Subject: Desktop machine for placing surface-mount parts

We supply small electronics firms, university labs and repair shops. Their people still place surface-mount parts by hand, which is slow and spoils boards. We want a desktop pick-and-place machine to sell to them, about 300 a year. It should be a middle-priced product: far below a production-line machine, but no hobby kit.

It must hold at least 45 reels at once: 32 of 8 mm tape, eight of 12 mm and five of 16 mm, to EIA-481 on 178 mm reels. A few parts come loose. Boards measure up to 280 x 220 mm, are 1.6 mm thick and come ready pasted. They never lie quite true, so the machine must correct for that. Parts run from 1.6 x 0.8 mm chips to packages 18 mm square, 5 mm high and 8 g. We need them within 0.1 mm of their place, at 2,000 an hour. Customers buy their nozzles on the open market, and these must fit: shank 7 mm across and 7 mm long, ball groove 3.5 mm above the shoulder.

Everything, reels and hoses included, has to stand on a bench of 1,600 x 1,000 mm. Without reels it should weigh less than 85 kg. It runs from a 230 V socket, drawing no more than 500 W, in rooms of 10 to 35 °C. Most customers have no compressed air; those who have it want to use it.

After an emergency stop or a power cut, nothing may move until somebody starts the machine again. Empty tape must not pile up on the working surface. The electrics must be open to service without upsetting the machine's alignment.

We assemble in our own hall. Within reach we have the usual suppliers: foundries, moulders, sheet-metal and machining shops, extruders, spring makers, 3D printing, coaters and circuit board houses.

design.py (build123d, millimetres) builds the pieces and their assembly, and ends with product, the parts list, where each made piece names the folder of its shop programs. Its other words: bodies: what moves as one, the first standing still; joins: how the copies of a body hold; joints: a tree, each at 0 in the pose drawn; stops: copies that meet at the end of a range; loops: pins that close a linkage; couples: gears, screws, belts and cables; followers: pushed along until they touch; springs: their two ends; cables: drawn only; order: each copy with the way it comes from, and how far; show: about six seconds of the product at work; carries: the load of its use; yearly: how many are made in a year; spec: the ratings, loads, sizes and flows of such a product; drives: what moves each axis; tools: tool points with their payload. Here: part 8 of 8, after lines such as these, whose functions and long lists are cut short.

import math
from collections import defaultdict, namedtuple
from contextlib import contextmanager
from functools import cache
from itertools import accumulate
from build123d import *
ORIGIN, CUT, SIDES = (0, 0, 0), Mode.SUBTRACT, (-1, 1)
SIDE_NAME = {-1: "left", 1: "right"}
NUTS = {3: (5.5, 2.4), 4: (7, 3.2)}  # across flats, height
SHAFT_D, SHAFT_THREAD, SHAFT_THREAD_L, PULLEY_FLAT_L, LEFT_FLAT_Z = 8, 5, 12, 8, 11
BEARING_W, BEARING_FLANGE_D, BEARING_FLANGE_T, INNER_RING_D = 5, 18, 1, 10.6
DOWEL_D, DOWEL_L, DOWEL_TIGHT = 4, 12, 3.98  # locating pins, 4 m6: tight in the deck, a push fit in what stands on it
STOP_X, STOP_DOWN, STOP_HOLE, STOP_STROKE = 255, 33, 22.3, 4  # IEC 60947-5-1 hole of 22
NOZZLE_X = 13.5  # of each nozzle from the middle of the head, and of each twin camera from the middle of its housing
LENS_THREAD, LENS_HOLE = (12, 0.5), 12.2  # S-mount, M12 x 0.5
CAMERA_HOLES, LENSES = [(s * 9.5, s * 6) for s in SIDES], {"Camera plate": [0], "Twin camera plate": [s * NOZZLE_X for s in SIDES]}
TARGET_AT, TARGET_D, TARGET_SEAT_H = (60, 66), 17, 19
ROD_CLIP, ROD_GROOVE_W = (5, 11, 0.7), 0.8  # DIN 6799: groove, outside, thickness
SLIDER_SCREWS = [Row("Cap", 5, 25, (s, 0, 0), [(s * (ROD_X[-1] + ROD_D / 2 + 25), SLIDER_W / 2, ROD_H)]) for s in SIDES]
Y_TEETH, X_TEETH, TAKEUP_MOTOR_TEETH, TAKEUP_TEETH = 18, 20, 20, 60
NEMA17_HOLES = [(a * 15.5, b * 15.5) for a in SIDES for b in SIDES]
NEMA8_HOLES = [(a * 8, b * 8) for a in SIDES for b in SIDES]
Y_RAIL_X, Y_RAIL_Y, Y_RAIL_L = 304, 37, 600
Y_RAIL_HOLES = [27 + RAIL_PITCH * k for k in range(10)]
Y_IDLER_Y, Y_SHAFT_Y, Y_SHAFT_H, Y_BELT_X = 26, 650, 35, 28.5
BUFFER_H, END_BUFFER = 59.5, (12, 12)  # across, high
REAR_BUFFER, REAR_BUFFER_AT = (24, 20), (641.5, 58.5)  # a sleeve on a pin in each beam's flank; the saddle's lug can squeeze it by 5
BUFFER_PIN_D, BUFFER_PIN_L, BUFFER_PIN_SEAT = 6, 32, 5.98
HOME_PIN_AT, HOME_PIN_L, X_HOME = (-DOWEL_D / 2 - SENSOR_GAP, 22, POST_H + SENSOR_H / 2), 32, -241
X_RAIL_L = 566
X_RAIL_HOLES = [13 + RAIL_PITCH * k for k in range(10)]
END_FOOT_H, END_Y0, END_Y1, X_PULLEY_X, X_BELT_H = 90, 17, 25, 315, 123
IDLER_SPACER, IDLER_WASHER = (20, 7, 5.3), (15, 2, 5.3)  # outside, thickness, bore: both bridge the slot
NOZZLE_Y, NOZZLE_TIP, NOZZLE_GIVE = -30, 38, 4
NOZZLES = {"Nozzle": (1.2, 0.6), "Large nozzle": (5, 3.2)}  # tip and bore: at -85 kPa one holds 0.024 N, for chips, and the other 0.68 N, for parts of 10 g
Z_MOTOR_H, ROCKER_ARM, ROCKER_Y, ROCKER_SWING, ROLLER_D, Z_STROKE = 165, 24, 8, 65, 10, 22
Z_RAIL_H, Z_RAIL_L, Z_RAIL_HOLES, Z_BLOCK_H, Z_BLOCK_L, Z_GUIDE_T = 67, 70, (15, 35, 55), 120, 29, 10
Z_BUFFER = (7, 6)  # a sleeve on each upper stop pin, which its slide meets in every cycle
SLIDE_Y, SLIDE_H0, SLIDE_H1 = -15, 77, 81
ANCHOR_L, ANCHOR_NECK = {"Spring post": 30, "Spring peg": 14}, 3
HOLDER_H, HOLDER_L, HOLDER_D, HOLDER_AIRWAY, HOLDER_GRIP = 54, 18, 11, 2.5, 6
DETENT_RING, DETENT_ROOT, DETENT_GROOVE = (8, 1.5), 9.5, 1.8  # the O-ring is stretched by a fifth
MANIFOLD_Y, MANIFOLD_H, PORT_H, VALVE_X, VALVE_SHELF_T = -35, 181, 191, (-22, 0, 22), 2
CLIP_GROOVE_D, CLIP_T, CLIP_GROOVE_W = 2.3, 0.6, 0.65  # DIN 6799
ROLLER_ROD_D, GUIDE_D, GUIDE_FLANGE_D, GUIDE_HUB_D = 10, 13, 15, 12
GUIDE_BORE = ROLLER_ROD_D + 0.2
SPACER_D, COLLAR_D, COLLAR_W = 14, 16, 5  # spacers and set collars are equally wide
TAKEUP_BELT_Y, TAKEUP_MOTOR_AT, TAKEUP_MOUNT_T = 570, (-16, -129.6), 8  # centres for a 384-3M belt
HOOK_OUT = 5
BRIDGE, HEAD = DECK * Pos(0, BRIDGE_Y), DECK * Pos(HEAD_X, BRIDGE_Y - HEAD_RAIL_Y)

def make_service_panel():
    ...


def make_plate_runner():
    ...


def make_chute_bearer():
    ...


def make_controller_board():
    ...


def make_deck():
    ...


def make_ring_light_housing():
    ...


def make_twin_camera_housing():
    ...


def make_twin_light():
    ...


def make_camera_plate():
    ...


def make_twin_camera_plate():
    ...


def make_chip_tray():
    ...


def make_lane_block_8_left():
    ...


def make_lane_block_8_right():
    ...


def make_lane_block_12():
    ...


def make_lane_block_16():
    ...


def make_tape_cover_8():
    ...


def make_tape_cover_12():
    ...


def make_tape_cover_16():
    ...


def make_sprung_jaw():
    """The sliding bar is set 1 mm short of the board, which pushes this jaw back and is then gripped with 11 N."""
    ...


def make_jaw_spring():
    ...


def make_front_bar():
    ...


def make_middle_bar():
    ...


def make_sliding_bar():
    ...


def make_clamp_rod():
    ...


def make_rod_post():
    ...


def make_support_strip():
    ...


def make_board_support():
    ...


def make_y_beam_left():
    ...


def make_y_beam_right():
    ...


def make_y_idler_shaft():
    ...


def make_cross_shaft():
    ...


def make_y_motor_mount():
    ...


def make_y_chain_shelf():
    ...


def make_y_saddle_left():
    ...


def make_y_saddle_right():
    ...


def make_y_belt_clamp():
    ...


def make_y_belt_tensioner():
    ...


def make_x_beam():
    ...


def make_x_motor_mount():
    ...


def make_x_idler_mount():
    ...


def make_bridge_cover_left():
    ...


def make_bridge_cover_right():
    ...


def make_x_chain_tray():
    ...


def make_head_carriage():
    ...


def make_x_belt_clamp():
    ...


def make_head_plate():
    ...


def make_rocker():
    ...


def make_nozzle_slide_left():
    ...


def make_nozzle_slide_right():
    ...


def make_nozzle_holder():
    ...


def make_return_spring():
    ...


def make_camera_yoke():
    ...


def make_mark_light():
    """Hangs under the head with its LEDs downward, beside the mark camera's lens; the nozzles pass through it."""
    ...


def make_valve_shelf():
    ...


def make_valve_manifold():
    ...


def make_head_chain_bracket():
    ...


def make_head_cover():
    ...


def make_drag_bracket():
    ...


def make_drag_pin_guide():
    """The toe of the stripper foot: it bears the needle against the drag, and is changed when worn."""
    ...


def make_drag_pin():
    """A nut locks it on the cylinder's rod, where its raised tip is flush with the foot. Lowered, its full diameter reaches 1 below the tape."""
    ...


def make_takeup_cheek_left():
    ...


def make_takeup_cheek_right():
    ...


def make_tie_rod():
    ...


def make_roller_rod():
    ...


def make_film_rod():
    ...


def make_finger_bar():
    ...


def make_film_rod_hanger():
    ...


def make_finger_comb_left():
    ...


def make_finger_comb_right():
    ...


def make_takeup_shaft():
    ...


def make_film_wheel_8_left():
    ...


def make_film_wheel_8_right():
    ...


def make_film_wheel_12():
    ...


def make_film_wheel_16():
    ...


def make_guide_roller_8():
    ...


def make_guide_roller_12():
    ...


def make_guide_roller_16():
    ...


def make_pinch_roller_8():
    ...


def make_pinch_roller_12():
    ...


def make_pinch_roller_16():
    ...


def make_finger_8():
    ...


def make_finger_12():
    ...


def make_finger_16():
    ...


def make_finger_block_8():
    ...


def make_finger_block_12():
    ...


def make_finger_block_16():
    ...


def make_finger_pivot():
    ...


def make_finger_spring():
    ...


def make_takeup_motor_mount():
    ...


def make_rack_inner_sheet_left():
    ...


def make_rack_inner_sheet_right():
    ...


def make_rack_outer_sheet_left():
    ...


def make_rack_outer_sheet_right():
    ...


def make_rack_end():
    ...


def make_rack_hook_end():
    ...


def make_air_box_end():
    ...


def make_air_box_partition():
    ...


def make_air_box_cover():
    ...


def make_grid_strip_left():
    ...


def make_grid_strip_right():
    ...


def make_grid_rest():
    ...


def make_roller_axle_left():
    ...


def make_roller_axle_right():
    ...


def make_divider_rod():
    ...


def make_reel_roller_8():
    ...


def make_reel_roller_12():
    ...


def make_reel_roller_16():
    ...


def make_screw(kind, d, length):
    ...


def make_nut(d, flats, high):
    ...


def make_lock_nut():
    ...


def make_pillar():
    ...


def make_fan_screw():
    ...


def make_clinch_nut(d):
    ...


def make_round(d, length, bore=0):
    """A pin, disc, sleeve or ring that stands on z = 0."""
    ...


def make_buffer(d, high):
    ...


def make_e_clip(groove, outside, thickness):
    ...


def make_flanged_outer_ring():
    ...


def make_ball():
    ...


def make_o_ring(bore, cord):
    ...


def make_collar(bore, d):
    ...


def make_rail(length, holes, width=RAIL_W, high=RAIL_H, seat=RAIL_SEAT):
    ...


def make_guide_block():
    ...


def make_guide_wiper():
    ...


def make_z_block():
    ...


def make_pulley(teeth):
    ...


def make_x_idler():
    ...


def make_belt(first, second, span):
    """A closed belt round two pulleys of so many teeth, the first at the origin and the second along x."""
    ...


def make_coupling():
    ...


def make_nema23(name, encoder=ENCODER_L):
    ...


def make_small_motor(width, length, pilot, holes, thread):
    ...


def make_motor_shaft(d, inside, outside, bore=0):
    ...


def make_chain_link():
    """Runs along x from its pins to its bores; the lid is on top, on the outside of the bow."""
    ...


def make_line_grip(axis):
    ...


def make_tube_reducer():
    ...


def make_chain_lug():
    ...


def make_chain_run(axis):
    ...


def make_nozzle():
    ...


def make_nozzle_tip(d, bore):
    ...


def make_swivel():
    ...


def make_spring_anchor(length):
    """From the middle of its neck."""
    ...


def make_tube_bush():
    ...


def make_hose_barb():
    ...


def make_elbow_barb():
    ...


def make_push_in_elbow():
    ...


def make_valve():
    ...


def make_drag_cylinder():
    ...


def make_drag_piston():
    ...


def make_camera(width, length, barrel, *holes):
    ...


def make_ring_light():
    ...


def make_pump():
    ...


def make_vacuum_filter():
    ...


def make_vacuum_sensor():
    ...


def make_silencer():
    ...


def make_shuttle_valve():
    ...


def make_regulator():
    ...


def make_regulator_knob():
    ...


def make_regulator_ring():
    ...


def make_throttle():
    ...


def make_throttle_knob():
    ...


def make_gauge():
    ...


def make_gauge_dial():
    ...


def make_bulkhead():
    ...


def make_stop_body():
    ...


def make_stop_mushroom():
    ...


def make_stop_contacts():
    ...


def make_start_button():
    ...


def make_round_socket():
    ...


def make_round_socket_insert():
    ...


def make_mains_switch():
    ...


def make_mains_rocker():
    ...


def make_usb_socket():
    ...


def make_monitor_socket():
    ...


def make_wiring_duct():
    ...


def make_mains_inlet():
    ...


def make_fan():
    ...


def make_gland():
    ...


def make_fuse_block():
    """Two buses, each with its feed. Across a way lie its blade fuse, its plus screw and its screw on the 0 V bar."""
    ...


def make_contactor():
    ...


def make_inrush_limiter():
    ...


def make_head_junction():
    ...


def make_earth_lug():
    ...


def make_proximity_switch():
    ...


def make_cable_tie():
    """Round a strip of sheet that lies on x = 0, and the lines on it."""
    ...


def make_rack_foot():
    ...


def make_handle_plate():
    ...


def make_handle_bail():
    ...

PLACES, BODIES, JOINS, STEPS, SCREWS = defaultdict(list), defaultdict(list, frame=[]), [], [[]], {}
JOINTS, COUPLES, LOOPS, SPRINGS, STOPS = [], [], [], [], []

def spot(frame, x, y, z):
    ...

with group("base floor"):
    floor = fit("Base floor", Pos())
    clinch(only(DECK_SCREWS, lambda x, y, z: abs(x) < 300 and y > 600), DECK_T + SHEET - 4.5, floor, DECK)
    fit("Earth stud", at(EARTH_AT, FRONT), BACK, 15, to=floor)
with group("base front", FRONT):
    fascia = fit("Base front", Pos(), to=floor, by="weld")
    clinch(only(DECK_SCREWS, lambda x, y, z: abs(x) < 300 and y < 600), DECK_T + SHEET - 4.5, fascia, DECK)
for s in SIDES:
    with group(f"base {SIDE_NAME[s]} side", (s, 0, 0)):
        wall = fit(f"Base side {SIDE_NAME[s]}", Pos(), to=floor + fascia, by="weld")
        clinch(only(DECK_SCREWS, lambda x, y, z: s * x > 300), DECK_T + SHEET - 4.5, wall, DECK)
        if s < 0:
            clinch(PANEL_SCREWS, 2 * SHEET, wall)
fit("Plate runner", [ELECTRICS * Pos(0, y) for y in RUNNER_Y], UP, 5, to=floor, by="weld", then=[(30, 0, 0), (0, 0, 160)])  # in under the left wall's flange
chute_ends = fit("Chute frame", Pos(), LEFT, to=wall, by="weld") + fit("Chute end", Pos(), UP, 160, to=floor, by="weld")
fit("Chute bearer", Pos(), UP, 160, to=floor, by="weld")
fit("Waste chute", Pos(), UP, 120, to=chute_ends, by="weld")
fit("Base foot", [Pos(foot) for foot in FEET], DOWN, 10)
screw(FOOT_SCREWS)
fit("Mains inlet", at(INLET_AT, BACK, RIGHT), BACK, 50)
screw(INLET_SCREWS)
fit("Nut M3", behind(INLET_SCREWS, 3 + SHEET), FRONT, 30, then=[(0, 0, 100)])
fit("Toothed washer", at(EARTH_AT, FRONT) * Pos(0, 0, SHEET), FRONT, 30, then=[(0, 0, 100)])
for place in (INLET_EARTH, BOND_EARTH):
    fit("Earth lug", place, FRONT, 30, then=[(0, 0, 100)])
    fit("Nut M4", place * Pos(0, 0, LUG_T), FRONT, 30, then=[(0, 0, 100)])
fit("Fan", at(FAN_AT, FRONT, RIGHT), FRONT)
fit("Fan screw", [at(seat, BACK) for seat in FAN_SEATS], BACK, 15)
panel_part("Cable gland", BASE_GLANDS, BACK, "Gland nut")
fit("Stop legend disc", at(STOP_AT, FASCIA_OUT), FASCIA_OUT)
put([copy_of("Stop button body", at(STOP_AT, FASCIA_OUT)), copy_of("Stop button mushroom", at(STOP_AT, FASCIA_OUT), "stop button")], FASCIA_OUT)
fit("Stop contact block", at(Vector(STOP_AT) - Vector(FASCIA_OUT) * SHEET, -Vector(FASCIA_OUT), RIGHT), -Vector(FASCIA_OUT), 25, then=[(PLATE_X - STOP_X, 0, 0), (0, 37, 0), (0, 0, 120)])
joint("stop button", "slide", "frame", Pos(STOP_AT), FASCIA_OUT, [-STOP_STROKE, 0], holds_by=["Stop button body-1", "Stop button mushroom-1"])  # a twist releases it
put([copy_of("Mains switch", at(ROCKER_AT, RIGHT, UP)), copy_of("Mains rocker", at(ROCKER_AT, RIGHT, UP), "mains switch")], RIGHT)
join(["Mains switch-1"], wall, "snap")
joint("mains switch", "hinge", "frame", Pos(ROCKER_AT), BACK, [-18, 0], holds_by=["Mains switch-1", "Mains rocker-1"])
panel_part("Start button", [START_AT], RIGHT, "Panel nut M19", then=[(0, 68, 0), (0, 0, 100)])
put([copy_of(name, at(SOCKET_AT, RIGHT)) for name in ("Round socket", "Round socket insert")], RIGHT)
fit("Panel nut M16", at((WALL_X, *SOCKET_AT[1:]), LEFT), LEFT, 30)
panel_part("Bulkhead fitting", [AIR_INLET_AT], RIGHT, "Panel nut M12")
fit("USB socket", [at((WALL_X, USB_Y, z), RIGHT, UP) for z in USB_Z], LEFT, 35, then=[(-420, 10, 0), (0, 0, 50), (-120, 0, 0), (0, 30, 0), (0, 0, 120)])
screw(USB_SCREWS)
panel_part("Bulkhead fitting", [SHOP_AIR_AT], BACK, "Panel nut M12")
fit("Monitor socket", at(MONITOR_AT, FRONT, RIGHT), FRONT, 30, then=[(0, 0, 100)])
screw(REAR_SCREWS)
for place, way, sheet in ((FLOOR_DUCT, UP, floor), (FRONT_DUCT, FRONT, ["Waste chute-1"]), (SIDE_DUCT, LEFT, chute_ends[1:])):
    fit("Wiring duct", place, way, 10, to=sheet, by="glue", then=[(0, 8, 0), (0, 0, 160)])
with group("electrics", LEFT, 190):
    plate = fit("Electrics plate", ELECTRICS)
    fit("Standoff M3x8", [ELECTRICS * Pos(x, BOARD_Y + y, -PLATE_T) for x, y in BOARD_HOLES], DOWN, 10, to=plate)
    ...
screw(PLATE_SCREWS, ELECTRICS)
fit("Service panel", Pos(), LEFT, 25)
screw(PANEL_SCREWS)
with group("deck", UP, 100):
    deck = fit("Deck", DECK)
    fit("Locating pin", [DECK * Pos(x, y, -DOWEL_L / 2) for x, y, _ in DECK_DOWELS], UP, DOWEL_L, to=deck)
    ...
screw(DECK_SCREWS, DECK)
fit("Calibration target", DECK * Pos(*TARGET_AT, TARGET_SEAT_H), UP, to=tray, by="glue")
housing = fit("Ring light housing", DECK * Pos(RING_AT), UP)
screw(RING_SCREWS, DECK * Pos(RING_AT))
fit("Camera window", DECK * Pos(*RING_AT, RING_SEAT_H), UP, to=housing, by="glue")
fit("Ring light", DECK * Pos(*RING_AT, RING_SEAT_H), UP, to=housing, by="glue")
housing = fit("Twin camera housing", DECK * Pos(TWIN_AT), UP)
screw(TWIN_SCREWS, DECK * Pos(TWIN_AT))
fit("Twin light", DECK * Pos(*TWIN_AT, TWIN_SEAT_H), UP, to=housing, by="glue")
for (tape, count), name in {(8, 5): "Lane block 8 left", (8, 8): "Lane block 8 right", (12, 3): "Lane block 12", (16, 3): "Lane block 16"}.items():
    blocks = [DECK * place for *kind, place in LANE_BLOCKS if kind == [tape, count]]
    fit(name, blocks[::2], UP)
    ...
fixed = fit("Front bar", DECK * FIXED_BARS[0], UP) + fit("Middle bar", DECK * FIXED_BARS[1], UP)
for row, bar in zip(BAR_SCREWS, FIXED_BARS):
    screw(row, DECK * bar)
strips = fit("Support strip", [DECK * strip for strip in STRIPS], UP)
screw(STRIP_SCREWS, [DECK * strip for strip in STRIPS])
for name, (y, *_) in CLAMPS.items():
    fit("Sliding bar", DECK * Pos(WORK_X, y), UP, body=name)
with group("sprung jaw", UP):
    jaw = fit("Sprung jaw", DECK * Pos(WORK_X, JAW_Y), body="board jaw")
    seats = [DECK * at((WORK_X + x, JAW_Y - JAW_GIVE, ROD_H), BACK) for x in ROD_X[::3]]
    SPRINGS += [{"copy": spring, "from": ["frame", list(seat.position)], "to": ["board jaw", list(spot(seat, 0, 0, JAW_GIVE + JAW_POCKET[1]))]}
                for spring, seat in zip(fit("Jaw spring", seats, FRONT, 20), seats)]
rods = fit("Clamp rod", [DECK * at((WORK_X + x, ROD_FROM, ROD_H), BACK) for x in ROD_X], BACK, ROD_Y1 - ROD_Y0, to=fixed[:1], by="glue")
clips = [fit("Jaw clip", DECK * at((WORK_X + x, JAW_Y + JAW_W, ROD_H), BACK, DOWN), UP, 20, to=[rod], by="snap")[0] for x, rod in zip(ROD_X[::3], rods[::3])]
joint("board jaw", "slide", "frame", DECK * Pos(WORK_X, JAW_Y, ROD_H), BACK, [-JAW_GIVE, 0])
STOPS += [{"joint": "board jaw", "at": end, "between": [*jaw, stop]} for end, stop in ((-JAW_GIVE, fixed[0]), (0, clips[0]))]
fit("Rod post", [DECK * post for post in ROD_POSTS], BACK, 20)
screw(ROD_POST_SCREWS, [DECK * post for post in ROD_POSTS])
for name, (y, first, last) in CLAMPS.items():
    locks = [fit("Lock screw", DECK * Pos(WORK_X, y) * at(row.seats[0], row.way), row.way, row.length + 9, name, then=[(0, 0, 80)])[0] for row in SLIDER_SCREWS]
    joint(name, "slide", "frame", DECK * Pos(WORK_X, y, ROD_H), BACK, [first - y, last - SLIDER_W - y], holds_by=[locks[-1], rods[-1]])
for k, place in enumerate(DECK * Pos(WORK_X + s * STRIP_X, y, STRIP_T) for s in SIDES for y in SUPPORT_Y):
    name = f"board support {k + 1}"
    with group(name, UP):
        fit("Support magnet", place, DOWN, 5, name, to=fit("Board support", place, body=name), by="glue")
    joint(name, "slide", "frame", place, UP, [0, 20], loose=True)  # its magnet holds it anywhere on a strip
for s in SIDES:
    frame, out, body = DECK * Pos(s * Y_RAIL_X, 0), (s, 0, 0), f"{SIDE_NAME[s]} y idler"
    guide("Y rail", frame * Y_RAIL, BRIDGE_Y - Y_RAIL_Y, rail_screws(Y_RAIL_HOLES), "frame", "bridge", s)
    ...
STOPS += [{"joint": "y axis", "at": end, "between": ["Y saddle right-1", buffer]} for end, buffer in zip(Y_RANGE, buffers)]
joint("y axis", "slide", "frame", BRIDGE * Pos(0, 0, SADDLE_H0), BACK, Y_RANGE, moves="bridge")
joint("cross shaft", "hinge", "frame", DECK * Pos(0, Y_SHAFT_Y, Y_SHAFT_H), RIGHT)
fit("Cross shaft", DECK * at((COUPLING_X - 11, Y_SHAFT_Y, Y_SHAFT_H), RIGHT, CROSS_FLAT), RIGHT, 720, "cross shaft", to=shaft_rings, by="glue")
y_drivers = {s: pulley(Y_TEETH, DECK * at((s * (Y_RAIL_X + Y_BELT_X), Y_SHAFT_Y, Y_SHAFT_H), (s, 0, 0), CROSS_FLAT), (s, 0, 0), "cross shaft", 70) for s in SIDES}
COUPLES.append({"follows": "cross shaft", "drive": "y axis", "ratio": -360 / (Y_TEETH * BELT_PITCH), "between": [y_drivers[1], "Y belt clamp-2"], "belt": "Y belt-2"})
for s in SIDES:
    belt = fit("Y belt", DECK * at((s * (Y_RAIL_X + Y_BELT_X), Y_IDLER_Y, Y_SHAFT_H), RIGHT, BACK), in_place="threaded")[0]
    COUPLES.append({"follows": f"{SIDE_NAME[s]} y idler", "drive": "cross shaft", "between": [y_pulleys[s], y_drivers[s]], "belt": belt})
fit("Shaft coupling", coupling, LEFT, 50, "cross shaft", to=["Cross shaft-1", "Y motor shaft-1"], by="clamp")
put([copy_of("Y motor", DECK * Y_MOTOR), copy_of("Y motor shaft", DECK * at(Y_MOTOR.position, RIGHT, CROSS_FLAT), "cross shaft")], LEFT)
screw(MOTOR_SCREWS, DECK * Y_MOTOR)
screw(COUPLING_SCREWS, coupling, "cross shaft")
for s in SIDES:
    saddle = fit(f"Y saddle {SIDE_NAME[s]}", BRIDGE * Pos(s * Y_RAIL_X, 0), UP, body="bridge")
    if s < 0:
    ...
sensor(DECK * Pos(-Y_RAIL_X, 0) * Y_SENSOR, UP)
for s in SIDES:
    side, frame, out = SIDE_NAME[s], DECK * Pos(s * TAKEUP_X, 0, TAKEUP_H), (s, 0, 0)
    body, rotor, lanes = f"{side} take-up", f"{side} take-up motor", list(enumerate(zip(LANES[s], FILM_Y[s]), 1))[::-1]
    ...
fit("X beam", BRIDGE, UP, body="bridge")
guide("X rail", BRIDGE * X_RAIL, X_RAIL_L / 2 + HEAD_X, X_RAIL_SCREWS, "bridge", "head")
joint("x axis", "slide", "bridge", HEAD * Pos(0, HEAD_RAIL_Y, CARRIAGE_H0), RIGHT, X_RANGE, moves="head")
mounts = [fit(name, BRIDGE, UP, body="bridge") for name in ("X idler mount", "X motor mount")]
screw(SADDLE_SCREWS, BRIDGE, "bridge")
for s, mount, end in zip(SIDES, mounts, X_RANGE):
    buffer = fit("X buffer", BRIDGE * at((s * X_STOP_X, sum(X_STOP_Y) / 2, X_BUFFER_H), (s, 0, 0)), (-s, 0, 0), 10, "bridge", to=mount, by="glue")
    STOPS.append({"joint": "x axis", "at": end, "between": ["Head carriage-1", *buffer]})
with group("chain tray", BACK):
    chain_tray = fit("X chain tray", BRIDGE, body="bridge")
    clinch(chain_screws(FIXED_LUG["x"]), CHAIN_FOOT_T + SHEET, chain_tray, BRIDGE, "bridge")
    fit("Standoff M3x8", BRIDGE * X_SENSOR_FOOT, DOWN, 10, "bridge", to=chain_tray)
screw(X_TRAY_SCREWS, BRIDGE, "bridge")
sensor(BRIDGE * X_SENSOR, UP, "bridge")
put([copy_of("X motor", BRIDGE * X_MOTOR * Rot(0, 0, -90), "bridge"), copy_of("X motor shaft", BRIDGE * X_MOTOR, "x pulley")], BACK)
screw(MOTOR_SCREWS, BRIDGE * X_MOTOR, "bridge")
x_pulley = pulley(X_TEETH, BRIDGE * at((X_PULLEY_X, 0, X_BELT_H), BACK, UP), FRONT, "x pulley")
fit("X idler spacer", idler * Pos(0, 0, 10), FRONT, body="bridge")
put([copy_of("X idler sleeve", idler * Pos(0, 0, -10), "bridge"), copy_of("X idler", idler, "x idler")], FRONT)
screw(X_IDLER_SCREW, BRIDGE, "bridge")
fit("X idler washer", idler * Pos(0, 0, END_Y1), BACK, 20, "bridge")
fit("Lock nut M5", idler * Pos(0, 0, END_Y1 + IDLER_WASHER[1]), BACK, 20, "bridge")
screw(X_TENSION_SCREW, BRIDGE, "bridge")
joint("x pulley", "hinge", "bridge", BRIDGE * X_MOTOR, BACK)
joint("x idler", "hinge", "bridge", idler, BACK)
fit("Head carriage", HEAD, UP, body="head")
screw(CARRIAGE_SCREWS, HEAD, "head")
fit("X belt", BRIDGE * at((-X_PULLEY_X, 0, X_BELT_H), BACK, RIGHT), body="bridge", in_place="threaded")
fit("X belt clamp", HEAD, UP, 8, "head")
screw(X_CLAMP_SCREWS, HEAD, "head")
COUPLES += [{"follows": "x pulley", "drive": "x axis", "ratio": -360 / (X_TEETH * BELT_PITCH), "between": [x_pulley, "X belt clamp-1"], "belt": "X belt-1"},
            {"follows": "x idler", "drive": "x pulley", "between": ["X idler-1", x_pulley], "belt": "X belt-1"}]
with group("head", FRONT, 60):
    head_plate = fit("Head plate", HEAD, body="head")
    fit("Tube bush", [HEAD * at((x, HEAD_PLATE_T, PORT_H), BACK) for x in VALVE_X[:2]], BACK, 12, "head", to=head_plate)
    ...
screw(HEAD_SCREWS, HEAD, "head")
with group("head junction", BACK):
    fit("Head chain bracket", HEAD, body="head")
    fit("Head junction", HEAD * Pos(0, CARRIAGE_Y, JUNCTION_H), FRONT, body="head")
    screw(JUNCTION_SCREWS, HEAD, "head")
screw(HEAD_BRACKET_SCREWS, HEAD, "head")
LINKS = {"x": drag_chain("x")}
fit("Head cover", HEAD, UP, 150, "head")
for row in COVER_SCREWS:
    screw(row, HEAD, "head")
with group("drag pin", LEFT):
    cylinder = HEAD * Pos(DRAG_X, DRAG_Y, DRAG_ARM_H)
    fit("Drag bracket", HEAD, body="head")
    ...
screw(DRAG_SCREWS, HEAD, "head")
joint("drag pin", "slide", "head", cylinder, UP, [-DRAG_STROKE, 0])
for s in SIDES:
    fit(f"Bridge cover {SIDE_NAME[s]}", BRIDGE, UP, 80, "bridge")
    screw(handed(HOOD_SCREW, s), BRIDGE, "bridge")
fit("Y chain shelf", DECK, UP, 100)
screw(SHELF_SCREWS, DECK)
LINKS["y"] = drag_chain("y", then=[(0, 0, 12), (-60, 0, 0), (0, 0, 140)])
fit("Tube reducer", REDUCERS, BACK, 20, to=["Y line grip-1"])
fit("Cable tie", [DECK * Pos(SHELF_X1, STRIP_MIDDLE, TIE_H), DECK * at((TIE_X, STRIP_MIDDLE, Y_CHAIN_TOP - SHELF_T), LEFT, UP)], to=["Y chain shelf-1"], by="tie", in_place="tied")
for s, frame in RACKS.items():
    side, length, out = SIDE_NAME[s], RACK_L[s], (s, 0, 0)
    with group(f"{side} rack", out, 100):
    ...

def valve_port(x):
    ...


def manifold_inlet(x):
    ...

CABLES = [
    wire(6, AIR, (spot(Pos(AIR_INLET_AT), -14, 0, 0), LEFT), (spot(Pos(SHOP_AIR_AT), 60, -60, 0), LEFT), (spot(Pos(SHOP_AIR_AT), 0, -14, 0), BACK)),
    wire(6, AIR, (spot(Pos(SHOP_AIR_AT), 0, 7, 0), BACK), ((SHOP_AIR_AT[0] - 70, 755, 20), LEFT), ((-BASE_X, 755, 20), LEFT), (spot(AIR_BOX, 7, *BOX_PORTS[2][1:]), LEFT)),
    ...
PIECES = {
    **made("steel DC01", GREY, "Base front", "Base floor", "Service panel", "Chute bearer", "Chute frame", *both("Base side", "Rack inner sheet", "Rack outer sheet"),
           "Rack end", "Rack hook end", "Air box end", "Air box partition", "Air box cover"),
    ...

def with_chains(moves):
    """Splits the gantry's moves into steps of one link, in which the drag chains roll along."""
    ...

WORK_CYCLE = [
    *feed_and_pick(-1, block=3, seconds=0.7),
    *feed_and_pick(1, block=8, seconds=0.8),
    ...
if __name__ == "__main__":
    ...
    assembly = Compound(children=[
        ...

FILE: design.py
        *[place * make_controller_board() for place in PLACES["Controller board"]],  # Controller board
        *[place * make_mains_inlet() for place in PLACES["Mains inlet"]],  # Mains inlet
        *[place * make_screw("Pan", 3, 10) for place in PLACES["Pan screw M3x10"]],  # Pan screw M3x10
        *[place * make_nut(3, *NUTS[3]) for place in PLACES["Nut M3"]],  # Nut M3
        *[place * make_earth_lug() for place in PLACES["Earth lug"]],  # Earth lug
        *[place * make_round(8, 0.5, 4.3) for place in PLACES["Toothed washer"]],  # Toothed washer
        *[place * make_nut(4, *NUTS[4]) for place in PLACES["Nut M4"]],  # Nut M4
        *[place * make_fan() for place in PLACES["Fan"]],  # Fan
        *[place * make_fan_screw() for place in PLACES["Fan screw"]],  # Fan screw
        *[place * make_gland() for place in PLACES["Cable gland"]],  # Cable gland
        *[place * make_nut(16, 22, 5) for place in PLACES["Gland nut"]],  # Gland nut
        *[place * make_round(60, 1, STOP_HOLE) for place in PLACES["Stop legend disc"]],  # Stop legend disc
        *[place * make_stop_body() for place in PLACES["Stop button body"]],  # Stop button body
        *[place * make_stop_mushroom() for place in PLACES["Stop button mushroom"]],  # Stop button mushroom
        *[place * make_stop_contacts() for place in PLACES["Stop contact block"]],  # Stop contact block
        *[place * make_mains_switch() for place in PLACES["Mains switch"]],  # Mains switch
        *[place * make_mains_rocker() for place in PLACES["Mains rocker"]],  # Mains rocker
        *[place * make_start_button() for place in PLACES["Start button"]],  # Start button
        *[place * make_nut(19, 22, 3) for place in PLACES["Panel nut M19"]],  # Panel nut M19
        *[place * make_round_socket() for place in PLACES["Round socket"]],  # Round socket
        *[place * make_nut(16, 19, 3) for place in PLACES["Panel nut M16"]],  # Panel nut M16
        *[place * make_bulkhead() for place in PLACES["Bulkhead fitting"]],  # Bulkhead fitting
        *[place * make_nut(12, 15, 3) for place in PLACES["Panel nut M12"]],  # Panel nut M12
        *[place * make_usb_socket() for place in PLACES["USB socket"]],  # USB socket
        *[place * make_deck() for place in PLACES["Deck"]],  # Deck
        *[place * make_y_beam_left() for place in PLACES["Y beam left"]],  # Y beam left
        *[place * make_y_beam_right() for place in PLACES["Y beam right"]],  # Y beam right
        *[place * make_screw("Cap", 5, 20) for place in PLACES["Cap screw M5x20"]],  # Cap screw M5x20
        *[place * make_y_motor_mount() for place in PLACES["Y motor mount"]],  # Y motor mount
        *[place * make_screw("Cap", 4, 16) for place in PLACES["Cap screw M4x16"]],  # Cap screw M4x16
        *[place * make_chip_tray() for place in PLACES["Chip tray"]],  # Chip tray
        *[place * make_camera_plate() for place in PLACES["Camera plate"]],  # Camera plate
        *[place * make_twin_camera_plate() for place in PLACES["Twin camera plate"]],  # Twin camera plate
        *[place * make_screw("Cap", 3, 10) for place in PLACES["Cap screw M3x10"]],  # Cap screw M3x10
        *[place * make_camera(26, 30, 18, *CAMERA_HOLES) for place in PLACES["Part camera"]],  # Part camera
        *[place * make_round(TARGET_D, 1.5) for place in PLACES["Calibration target"]],  # Calibration target
        *[place * make_ring_light_housing() for place in PLACES["Ring light housing"]],  # Ring light housing
        *[place * make_screw("Cap", 3, 25) for place in PLACES["Cap screw M3x25"]],  # Cap screw M3x25
        *[place * make_round(32, 1.5) for place in PLACES["Camera window"]],  # Camera window
        *[place * make_ring_light() for place in PLACES["Ring light"]],  # Ring light
        *[place * make_twin_camera_housing() for place in PLACES["Twin camera housing"]],  # Twin camera housing
        *[place * make_twin_light() for place in PLACES["Twin light"]],  # Twin light
        *[place * make_lane_block_8_left() for place in PLACES["Lane block 8 left"]],  # Lane block 8 left
        *[place * make_screw("Cap", 3, 12) for place in PLACES["Cap screw M3x12"]],  # Cap screw M3x12
        *[place * make_tape_cover_8() for place in PLACES["Tape cover 8"]],  # Tape cover 8
        *[place * make_screw("Button", 2.5, 6) for place in PLACES["Button screw M2.5x6"]],  # Button screw M2.5x6
        *[place * make_lane_block_8_right() for place in PLACES["Lane block 8 right"]],  # Lane block 8 right
        *[place * make_lane_block_12() for place in PLACES["Lane block 12"]],  # Lane block 12
        *[place * make_tape_cover_12() for place in PLACES["Tape cover 12"]],  # Tape cover 12
        *[place * make_lane_block_16() for place in PLACES["Lane block 16"]],  # Lane block 16
        *[place * make_tape_cover_16() for place in PLACES["Tape cover 16"]],  # Tape cover 16
        *[place * make_front_bar() for place in PLACES["Front bar"]],  # Front bar
        *[place * make_middle_bar() for place in PLACES["Middle bar"]],  # Middle bar
        *[place * make_screw("Cap", 4, 20) for place in PLACES["Cap screw M4x20"]],  # Cap screw M4x20
        *[place * make_support_strip() for place in PLACES["Support strip"]],  # Support strip
        *[place * make_screw("Countersunk", 3, 8) for place in PLACES["Countersunk screw M3x8"]],  # Countersunk screw M3x8
        *[place * make_sliding_bar() for place in PLACES["Sliding bar"]],  # Sliding bar
        *[place * make_clamp_rod() for place in PLACES["Clamp rod"]],  # Clamp rod
        *[place * make_rod_post() for place in PLACES["Rod post"]],  # Rod post
        *[place * make_board_support() for place in PLACES["Board support"]],  # Board support
        *[place * make_round(8, 3) for place in PLACES["Support magnet"]],  # Support magnet
        *[place * make_rail(Y_RAIL_L, tuple(Y_RAIL_HOLES)) for place in PLACES["Y rail"]],  # Y rail
        *[place * make_guide_wiper() for place in PLACES["Guide wiper"]],  # Guide wiper
        *[place * make_guide_block() for place in PLACES["Guide block"]],  # Guide block
        *[place * make_screw("Cap", 2, 6) for place in PLACES["Cap screw M2x6"]],  # Cap screw M2x6
        *[place * make_screw("Cap", 3, 16) for place in PLACES["Cap screw M3x16"]],  # Cap screw M3x16
        *[place * make_round(6, 1.2) for place in PLACES["Rail plug"]],  # Rail plug
        *[place * make_y_idler_shaft() for place in PLACES["Y idler shaft"]],  # Y idler shaft
        *[place * make_screw("Button", 5, 8) for place in PLACES["Button screw M5x8"]],  # Button screw M5x8
        *[place * make_pulley(18) for place in PLACES["Pulley 18T"]],  # Pulley 18T
        *[place * make_screw("Set", 3, 5) for place in PLACES["Set screw M3x5"]],  # Set screw M3x5
        *[place * make_cross_shaft() for place in PLACES["Cross shaft"]],  # Cross shaft
        *[place * make_belt(Y_TEETH, Y_TEETH, Y_SHAFT_Y - Y_IDLER_Y) for place in PLACES["Y belt"]],  # Y belt
        *[place * make_coupling() for place in PLACES["Shaft coupling"]],  # Shaft coupling
        *[place * make_nema23("Y motor") for place in PLACES["Y motor"]],  # Y motor
        *[place * make_motor_shaft(8, 20, 21) for place in PLACES["Y motor shaft"]],  # Y motor shaft
        *[place * make_y_saddle_left() for place in PLACES["Y saddle left"]],  # Y saddle left
        *[place * make_y_belt_clamp() for place in PLACES["Y belt clamp"]],  # Y belt clamp
        *[place * make_y_saddle_right() for place in PLACES["Y saddle right"]],  # Y saddle right
        *[place * make_proximity_switch() for place in PLACES["Proximity switch"]],  # Proximity switch
        *[place * make_screw("Button", 3, 12) for place in PLACES["Button screw M3x12"]],  # Button screw M3x12
        *[place * make_takeup_motor_mount() for place in PLACES["Take-up motor mount"]],  # Take-up motor mount
        *[place * make_nema23("Take-up motor", encoder=0) for place in PLACES["Take-up motor"]],  # Take-up motor
        *[place * make_motor_shaft(8, 20, 30) for place in PLACES["Take-up motor shaft"]],  # Take-up motor shaft
        *[place * make_pulley(20) for place in PLACES["Pulley 20T"]],  # Pulley 20T
        *[place * make_screw("Cap", 4, 12) for place in PLACES["Cap screw M4x12"]],  # Cap screw M4x12
        *[place * make_finger_bar() for place in PLACES["Finger bar"]],  # Finger bar
        *[place * make_finger_block_8() for place in PLACES["Finger block 8"]],  # Finger block 8
        *[place * make_finger_spring() for place in PLACES["Finger spring"]],  # Finger spring
        *[place * make_finger_8() for place in PLACES["Finger 8"]],  # Finger 8
        *[place * make_pinch_roller_8() for place in PLACES["Pinch roller 8"]],  # Pinch roller 8
        *[place * make_round(3, 14) for place in PLACES["Dowel pin 3x14"]],  # Dowel pin 3x14
        *[place * make_finger_pivot() for place in PLACES["Finger pivot"]],  # Finger pivot
        *[place * make_film_rod_hanger() for place in PLACES["Film rod hanger"]],  # Film rod hanger
        *[place * make_film_rod() for place in PLACES["Film rod"]],  # Film rod
        *[place * make_screw("Pan", 3, 8) for place in PLACES["Pan screw M3x8"]],  # Pan screw M3x8
        *[place * make_takeup_shaft() for place in PLACES["Take-up shaft"]],  # Take-up shaft
        *[place * make_film_wheel_8_left() for place in PLACES["Film wheel 8 left"]],  # Film wheel 8 left
        *[place * make_film_wheel_8_right() for place in PLACES["Film wheel 8 right"]],  # Film wheel 8 right
        *[place * make_round(SPACER_D, COLLAR_W, GUIDE_BORE) for place in PLACES["Roller spacer"]],  # Roller spacer
        *[place * make_screw("Set", 3, 3) for place in PLACES["Set screw M3x3"]],  # Set screw M3x3
        *[place * make_pulley(60) for place in PLACES["Pulley 60T"]],  # Pulley 60T
        *[place * make_tie_rod() for place in PLACES["Tie rod"]],  # Tie rod
        *[place * make_guide_roller_8() for place in PLACES["Guide roller 8"]],  # Guide roller 8
        *[place * make_takeup_cheek_left() for place in PLACES["Take-up cheek left"]],  # Take-up cheek left
        *[place * make_flanged_outer_ring() for place in PLACES["Bearing F688 outer ring"]],  # Bearing F688 outer ring
        *[place * make_round(INNER_RING_D, BEARING_W, SHAFT_D) for place in PLACES["Bearing F688 inner ring"]],  # Bearing F688 inner ring
        *[place * make_screw("Button", 5, 12) for place in PLACES["Button screw M5x12"]],  # Button screw M5x12
        *[place * make_takeup_cheek_right() for place in PLACES["Take-up cheek right"]],  # Take-up cheek right
        *[place * make_belt(TAKEUP_TEETH, TAKEUP_MOTOR_TEETH, math.hypot(*TAKEUP_MOTOR_AT)) for place in PLACES["Take-up belt"]],  # Take-up belt
        *[place * make_finger_block_16() for place in PLACES["Finger block 16"]],  # Finger block 16
        *[place * make_finger_16() for place in PLACES["Finger 16"]],  # Finger 16
        *[place * make_pinch_roller_16() for place in PLACES["Pinch roller 16"]],  # Pinch roller 16
        *[place * make_finger_block_12() for place in PLACES["Finger block 12"]],  # Finger block 12
        *[place * make_finger_12() for place in PLACES["Finger 12"]],  # Finger 12
        *[place * make_pinch_roller_12() for place in PLACES["Pinch roller 12"]],  # Pinch roller 12
        *[place * make_film_wheel_16() for place in PLACES["Film wheel 16"]],  # Film wheel 16
        *[place * make_film_wheel_12() for place in PLACES["Film wheel 12"]],  # Film wheel 12
        *[place * make_guide_roller_16() for place in PLACES["Guide roller 16"]],  # Guide roller 16
        *[place * make_guide_roller_12() for place in PLACES["Guide roller 12"]],  # Guide roller 12
        *[place * make_x_beam() for place in PLACES["X beam"]],  # X beam
        *[place * make_rail(X_RAIL_L, tuple(X_RAIL_HOLES)) for place in PLACES["X rail"]],  # X rail
        *[place * make_buffer(*END_BUFFER) for place in PLACES["X buffer"]],  # X buffer
        *[place * make_screw("Cap", 3, 30) for place in PLACES["Cap screw M3x30"]],  # Cap screw M3x30
        *[place * make_x_idler_mount() for place in PLACES["X idler mount"]],  # X idler mount
        *[place * make_x_motor_mount() for place in PLACES["X motor mount"]],  # X motor mount
        *[place * make_screw("Cap", 4, 30) for place in PLACES["Cap screw M4x30"]],  # Cap screw M4x30
        *[place * make_x_chain_tray() for place in PLACES["X chain tray"]],  # X chain tray
        *[place * make_clinch_nut(3) for place in PLACES["Clinch nut M3"]],  # Clinch nut M3
        *[place * make_screw("Button", 3, 8) for place in PLACES["Button screw M3x8"]],  # Button screw M3x8
        *[place * make_nema23("X motor") for place in PLACES["X motor"]],  # X motor
        *[place * make_motor_shaft(8, 20, 30) for place in PLACES["X motor shaft"]],  # X motor shaft
        *[place * make_round(*IDLER_SPACER) for place in PLACES["X idler spacer"]],  # X idler spacer
        *[place * make_round(8, 20, 5.05) for place in PLACES["X idler sleeve"]],  # X idler sleeve
        *[place * make_x_idler() for place in PLACES["X idler"]],  # X idler
        *[place * make_screw("Cap", 5, 45) for place in PLACES["Cap screw M5x45"]],  # Cap screw M5x45
        *[place * make_head_carriage() for place in PLACES["Head carriage"]],  # Head carriage
        *[place * make_belt(X_TEETH, X_TEETH, 2 * X_PULLEY_X) for place in PLACES["X belt"]],  # X belt
        *[place * make_x_belt_clamp() for place in PLACES["X belt clamp"]],  # X belt clamp
        *[place * make_screw("Cap", 3, 8) for place in PLACES["Cap screw M3x8"]],  # Cap screw M3x8
        *[place * make_head_plate() for place in PLACES["Head plate"]],  # Head plate
        *[place * make_small_motor(42, 34, 22, tuple(NEMA17_HOLES), 3) for place in PLACES["Z motor"]],  # Z motor
        *[place * make_motor_shaft(5, 34, 17) for place in PLACES["Z motor shaft"]],  # Z motor shaft
        *[place * make_z_block() for place in PLACES["Z block"]],  # Z block
        *[place * make_rail(Z_RAIL_L, Z_RAIL_HOLES, 9, 6.5, 3) for place in PLACES["Z rail"]],  # Z rail
        *[place * make_spring_anchor(ANCHOR_L["Spring post"]) for place in PLACES["Spring post"]],  # Spring post
        *[place * make_nozzle_slide_left() for place in PLACES["Nozzle slide left"]],  # Nozzle slide left
        *[place * make_motor_shaft(5, 36, 15, 2.5) for place in PLACES["Turn motor shaft"]],  # Turn motor shaft
        *[place * make_small_motor(20, 30, 15, tuple(NEMA8_HOLES), 2) for place in PLACES["Turn motor"]],  # Turn motor
        *[place * make_swivel() for place in PLACES["Air swivel"]],  # Air swivel
        *[place * make_nozzle_holder() for place in PLACES["Nozzle holder"]],  # Nozzle holder
        *[place * make_nozzle() for place in PLACES["Nozzle"]],  # Nozzle
        *[place * make_ball() for place in PLACES["Detent ball"]],  # Detent ball

        *[place * make_o_ring(DETENT_ROOT, 1.4) for place in PLACES["Detent ring"]],  # Detent ring
        *[place * make_o_ring(7, 1) for place in PLACES["Nozzle seal"]],  # Nozzle seal
        *[place * make_nozzle_slide_right() for place in PLACES["Nozzle slide right"]],  # Nozzle slide right
        *[place * make_rocker() for place in PLACES["Rocker"]],  # Rocker
        *[place * make_round(ROLLER_D, 4, 3) for place in PLACES["Rocker roller"]],  # Rocker roller
        *[place * make_screw("Button", 3, 10) for place in PLACES["Button screw M3x10"]],  # Button screw M3x10
        *[place * make_return_spring() for place in PLACES["Return spring"]],  # Return spring
        *[place * make_camera_yoke() for place in PLACES["Camera yoke"]],  # Camera yoke
        *[place * make_camera(14, 36, 12) for place in PLACES["Mark camera"]],  # Mark camera
        *[place * make_valve_manifold() for place in PLACES["Valve manifold"]],  # Valve manifold
        *[place * make_valve() for place in PLACES["Solenoid valve"]],  # Solenoid valve
        *[place * make_screw("Cap", 2, 16) for place in PLACES["Cap screw M2x16"]],  # Cap screw M2x16
        *[place * make_valve_shelf() for place in PLACES["Valve shelf"]],  # Valve shelf
        *[place * make_head_chain_bracket() for place in PLACES["Head chain bracket"]],  # Head chain bracket
        *[place * make_head_junction() for place in PLACES["Head junction"]],  # Head junction
        *[place * make_screw("Button", 3, 6) for place in PLACES["Button screw M3x6"]],  # Button screw M3x6
        *[place * make_screw("Button", 3, 5) for place in PLACES["Button screw M3x5"]],  # Button screw M3x5
        *[place * make_head_cover() for place in PLACES["Head cover"]],  # Head cover
        *[place * make_drag_bracket() for place in PLACES["Drag bracket"]],  # Drag bracket
        *[place * make_drag_cylinder() for place in PLACES["Drag cylinder"]],  # Drag cylinder
        *[place * make_drag_piston() for place in PLACES["Drag cylinder rod"]],  # Drag cylinder rod
        *[place * make_drag_pin() for place in PLACES["Drag pin"]],  # Drag pin
        *[place * make_screw("Button", 3, 16) for place in PLACES["Button screw M3x16"]],  # Button screw M3x16
        *[place * make_bridge_cover_left() for place in PLACES["Bridge cover left"]],  # Bridge cover left
        *[place * make_bridge_cover_right() for place in PLACES["Bridge cover right"]],  # Bridge cover right
        *[place * make_y_chain_shelf() for place in PLACES["Y chain shelf"]],  # Y chain shelf
        *[place * make_screw("Button", 4, 10) for place in PLACES["Button screw M4x10"]],  # Button screw M4x10
        *[place * make_cable_tie() for place in PLACES["Cable tie"]],  # Cable tie
        *[place * make_rack_inner_sheet_left() for place in PLACES["Rack inner sheet left"]],  # Rack inner sheet left
        *[place * make_rack_outer_sheet_left() for place in PLACES["Rack outer sheet left"]],  # Rack outer sheet left
        *[place * make_air_box_partition() for place in PLACES["Air box partition"]],  # Air box partition
        *[place * make_rack_end() for place in PLACES["Rack end"]],  # Rack end
        *[place * make_air_box_end() for place in PLACES["Air box end"]],  # Air box end
        *[place * make_rack_foot() for place in PLACES["Rack foot"]],  # Rack foot
        *[place * make_screw("Button", 4, 8) for place in PLACES["Button screw M4x8"]],  # Button screw M4x8
        *[place * make_handle_plate() for place in PLACES["Handle plate"]],  # Handle plate
        *[place * make_handle_bail() for place in PLACES["Handle bail"]],  # Handle bail
        *[place * make_roller_axle_left() for place in PLACES["Roller axle left"]],  # Roller axle left
        *[place * make_screw("Pan", 4, 8) for place in PLACES["Pan screw M4x8"]],  # Pan screw M4x8
        *[place * make_grid_strip_left() for place in PLACES["Grid strip left"]],  # Grid strip left
        *[place * make_divider_rod() for place in PLACES["Divider rod"]],  # Divider rod
        *[place * make_grid_rest() for place in PLACES["Grid rest"]],  # Grid rest
        *[place * make_screw("Pan", 3, 5) for place in PLACES["Pan screw M3x5"]],  # Pan screw M3x5
        *[place * make_pump() for place in PLACES["Air pump"]],  # Air pump
        *[place * make_pump() for place in PLACES["Vacuum pump"]],  # Vacuum pump
        *[place * make_screw("Cap", 4, 8) for place in PLACES["Cap screw M4x8"]],  # Cap screw M4x8
        *[place * make_air_box_cover() for place in PLACES["Air box cover"]],  # Air box cover
        *[place * make_regulator() for place in PLACES["Pressure regulator"]],  # Pressure regulator
        *[place * make_regulator_ring() for place in PLACES["Regulator ring"]],  # Regulator ring
        *[place * make_throttle() for place in PLACES["Throttle valve"]],  # Throttle valve
        *[place * make_gauge() for place in PLACES["Pressure gauge"]],  # Pressure gauge
        *[place * make_gauge_dial() for place in PLACES["Pressure gauge dial"]],  # Pressure gauge dial
        *[place * make_rack_inner_sheet_right() for place in PLACES["Rack inner sheet right"]],  # Rack inner sheet right
        *[place * make_rack_outer_sheet_right() for place in PLACES["Rack outer sheet right"]],  # Rack outer sheet right
        *[place * make_rack_hook_end() for place in PLACES["Rack hook end"]],  # Rack hook end
        *[place * make_roller_axle_right() for place in PLACES["Roller axle right"]],  # Roller axle right
        *[place * make_grid_strip_right() for place in PLACES["Grid strip right"]],  # Grid strip right
        *[place * make_chute_bearer() for place in PLACES["Chute bearer"]],  # Chute bearer
        *[place * make_shuttle_valve() for place in PLACES["Shuttle valve"]],  # Shuttle valve
        *[place * make_monitor_socket() for place in PLACES["Monitor socket"]],  # Monitor socket
        *[place * make_wiring_duct() for place in PLACES["Wiring duct"]],  # Wiring duct
        *[place * make_round(DOWEL_D, DOWEL_L) for place in PLACES["Locating pin"]],  # Locating pin
        *[place * make_round(DOWEL_D, HOME_PIN_L) for place in PLACES["Home pin"]],  # Home pin
        *[place * make_vacuum_sensor() for place in PLACES["Vacuum sensor"]],  # Vacuum sensor
        *[place * make_vacuum_filter() for place in PLACES["Vacuum filter"]],  # Vacuum filter
        *[place * make_silencer() for place in PLACES["Silencer"]],  # Silencer
        *[place * make_y_belt_tensioner() for place in PLACES["Y belt tensioner"]],  # Y belt tensioner
        *[place * make_lock_nut() for place in PLACES["Lock nut M5"]],  # Lock nut M5
        *[place * make_screw("Set", 3, 12) for place in PLACES["Set screw M3x12"]],  # Set screw M3x12
        *[place * make_hose_barb() for place in PLACES["Hose barb"]],  # Hose barb
        *[place * make_elbow_barb() for place in PLACES["Elbow barb"]],  # Elbow barb
        *[place * make_spring_anchor(ANCHOR_L["Spring peg"]) for place in PLACES["Spring peg"]],  # Spring peg
        *[place * make_buffer(*END_BUFFER) for place in PLACES["Front buffer"]],  # Front buffer
        *[place * make_round(*REAR_BUFFER, BUFFER_PIN_D) for place in PLACES["Rear buffer"]],  # Rear buffer
        *[place * make_e_clip(CLIP_GROOVE_D, 6, CLIP_T) for place in PLACES["E-clip"]],  # E-clip
        *[place * make_nozzle_tip(*NOZZLES["Nozzle"]) for place in PLACES["Nozzle tip"]],  # Nozzle tip
        *[place * make_chain_run("x") for place in PLACES["X chain run"]],  # X chain run
        *[place * make_chain_run("y") for place in PLACES["Y chain run"]],  # Y chain run
        *[place * make_chain_link() for place in PLACES["Chain link"]],  # Chain link
        *[place * make_chain_lug() for place in PLACES["Chain lug"]],  # Chain lug
        *[place * make_regulator_knob() for place in PLACES["Regulator knob"]],  # Regulator knob
        *[place * make_throttle_knob() for place in PLACES["Throttle knob"]],  # Throttle knob
        *[place * make_round_socket_insert() for place in PLACES["Round socket insert"]],  # Round socket insert
        *[place * make_screw("Pan", 3, 12) for place in PLACES["Pan screw M3x12"]],  # Pan screw M3x12
        *[place * make_round(4.5, HOOK_OUT, 3.2) for place in PLACES["Hook sleeve"]],  # Hook sleeve
        *[place * make_tube_bush() for place in PLACES["Tube bush"]],  # Tube bush
        *[place * make_pillar() for place in PLACES["Light pillar"]],  # Light pillar
        *[place * make_mark_light() for place in PLACES["Mark light"]],  # Mark light
        *[place * make_round(15, 3, LENS_THREAD[0]) for place in PLACES["Lens lock ring"]],  # Lens lock ring
        *[place * make_reel_roller_8() for place in PLACES["Reel roller 8"]],  # Reel roller 8
        *[place * make_reel_roller_12() for place in PLACES["Reel roller 12"]],  # Reel roller 12
        *[place * make_reel_roller_16() for place in PLACES["Reel roller 16"]],  # Reel roller 16
        *[place * make_e_clip(*ROD_CLIP) for place in PLACES["Jaw clip"]],  # Jaw clip
        *[place * make_sprung_jaw() for place in PLACES["Sprung jaw"]],  # Sprung jaw
        *[place * make_jaw_spring() for place in PLACES["Jaw spring"]],  # Jaw spring
        *[place * make_screw(*SLIDER_SCREWS[0][:3]) for place in PLACES["Lock screw"]],  # Lock screw
        *[place * make_round(BUFFER_PIN_D, BUFFER_PIN_L) for place in PLACES["Buffer pin"]],  # Buffer pin
        *[place * make_round(*Z_BUFFER, 3) for place in PLACES["Z buffer"]],  # Z buffer
        *[place * make_nozzle() for place in PLACES["Large nozzle"]],  # Large nozzle
        *[place * make_nozzle_tip(*NOZZLES["Large nozzle"]) for place in PLACES["Large nozzle tip"]],  # Large nozzle tip
        *[place * make_collar(ROLLER_ROD_D, COLLAR_D) for place in PLACES["Collar"]],  # Collar
        *[place * make_roller_rod() for place in PLACES["Roller rod"]],  # Roller rod
        *[place * make_line_grip("y") for place in PLACES["Y line grip"]],  # Y line grip
        *[place * make_line_grip("x") for place in PLACES["X line grip"]],  # X line grip
        *[place * make_tube_reducer() for place in PLACES["Tube reducer"]],  # Tube reducer
        *[place * make_push_in_elbow() for place in PLACES["Push-in elbow"]],  # Push-in elbow
        *[place * make_plate_runner() for place in PLACES["Plate runner"]],  # Plate runner
        *[place * make_service_panel() for place in PLACES["Service panel"]],  # Service panel
        *[place * make_inrush_limiter() for place in PLACES["Inrush limiter"]],  # Inrush limiter
        *[place * make_contactor() for place in PLACES["Contactor"]],  # Contactor
        *[place * make_fuse_block() for place in PLACES["Fuse block"]],  # Fuse block
        *[place * make_round(*IDLER_WASHER) for place in PLACES["X idler washer"]],  # X idler washer
        *[place * make_finger_comb_right() for place in PLACES["Finger comb right"]],  # Finger comb right
        *[place * make_finger_comb_left() for place in PLACES["Finger comb left"]],  # Finger comb left
        *[place * make_drag_pin_guide() for place in PLACES["Drag pin guide"]],  # Drag pin guide
    ])

product = {
    "name": "desktop SMT pick-and-place machine",
    "yearly": 300,
    "pieces": PIECES,
    "bodies": dict(BODIES),
    "joins": JOINS,
    "joints": JOINTS,
    "stops": STOPS + [{"joint": f"{SIDE_NAME[s]} lift", "at": end, "between": [f"Z block-{k + 1}", stop]}
                      for k, s in enumerate(SIDES) for end, stop in ((0, z_buffers[k]), (-Z_STROKE, stop_pins[2 * k + 1]))],
    "loops": LOOPS,
    "couples": COUPLES,
    "followers": [{"joint": f"{side} lift", "between": [f"Nozzle slide {side}-1", roller], "toward": 1} for side, roller in zip(SIDE_NAME.values(), rollers)],
    "springs": SPRINGS,
    # Rated: 50 to 60% of each motor's holding torque, at the pulley's pitch radius or after its belt stage.
    # The gantry motors give that up to half speed, and half of it at full speed: 64 W together at their shafts.
    "drives": [
        {"joint": "x axis", "by": ["X motor-1", "X motor shaft-1"], "rated": 45, "peak": 90, "speed": 800, "brake": False},
        {"joint": "y axis", "by": ["Y motor-1", "Y motor shaft-1"], "rated": 115, "peak": 230, "speed": 800, "brake": False},
        {"joint": "z rocker", "by": ["Z motor-1", "Z motor shaft-1"], "rated": 0.18, "peak": 0.3, "speed": 1200, "brake": False},
        {"joint": "drag pin", "by": ["Drag cylinder-1", "Drag cylinder rod-1"], "rated": 7, "peak": 10, "speed": 300, "brake": False},  # 11.3 N at 0.4 MPa, less its spring
        *[{"joint": f"{side} nozzle", "by": [f"Turn motor-{k}", f"Turn motor shaft-{k}"], "rated": 0.01, "peak": 0.018, "speed": 1800, "brake": False} for k, side in enumerate(SIDE_NAME.values(), 1)],
        *[{"joint": f"{side} take-up", "by": [f"Take-up motor-{k}", f"Take-up motor shaft-{k}"], "rated": 2.8, "peak": 5.5, "speed": 360, "brake": False} for k, side in enumerate(SIDE_NAME.values(), 1)],
    ],
    # Either holder takes either nozzle; the rated part is lifted with the large one.
    "tools": [{"on": f"Nozzle holder-{k}", "at": list(spot(HEAD, s * NOZZLE_X, NOZZLE_Y, NOZZLE_TIP)), "payload_kg": 0.01} for k, s in enumerate(SIDES, 1)],
    "carries": [*[{"on": [f"Roller axle {side}-{k}" for k in (1, 2)], "newtons": 50} for side in SIDE_NAME.values()],  # a full set of 7 inch reels
                {"on": ["Sprung jaw-1", "Sliding bar-1"], "newtons": 10}],  # a board with its parts
    "cables": CABLES,
    "order": STEPS[0],
    "show": with_chains(WORK_CYCLE),
    "spec": {
        "grams": 65000,
        "volts": 230, "watts": 150, "bar": 4, "range_c": [10, 35],
        "flows": [
            {"of": "air", "bar": 4, "bore": 1.2, "in": manifold_inlet(VALVE_X[0]), "out": valve_port(VALVE_X[0])},  # as far as the drag pin's valve
            {"of": "air", "bar": -0.85, "bore": 1.2, "in": valve_port(VALVE_X[2]), "out": manifold_inlet(VALVE_X[1])},  # vacuum, from the farther nozzle valve
            {"of": "air", "bar": -0.85, "bore": 1.2, **{end: list(spot(HEAD, NOZZLE_X, NOZZLE_Y, h)) for end, h in (("in", HOLDER_H + 6), ("out", SLIDE_H1 + 44))}},  # nozzle to swivel
        ],
        "work": [{"drive": "z rocker", "by": "motor", "out": f"{side} lift", "travel": 20, "newtons": 3, "rated": 180} for side in SIDE_NAME.values()],
        "mates": [["Lane block 8 left-1", "tape track 8"], ["Lane block 12-1", "tape track 12"], ["Lane block 16-1", "tape track 16"], ["Nozzle holder-1", "nozzle holder 7"]],
    },
}
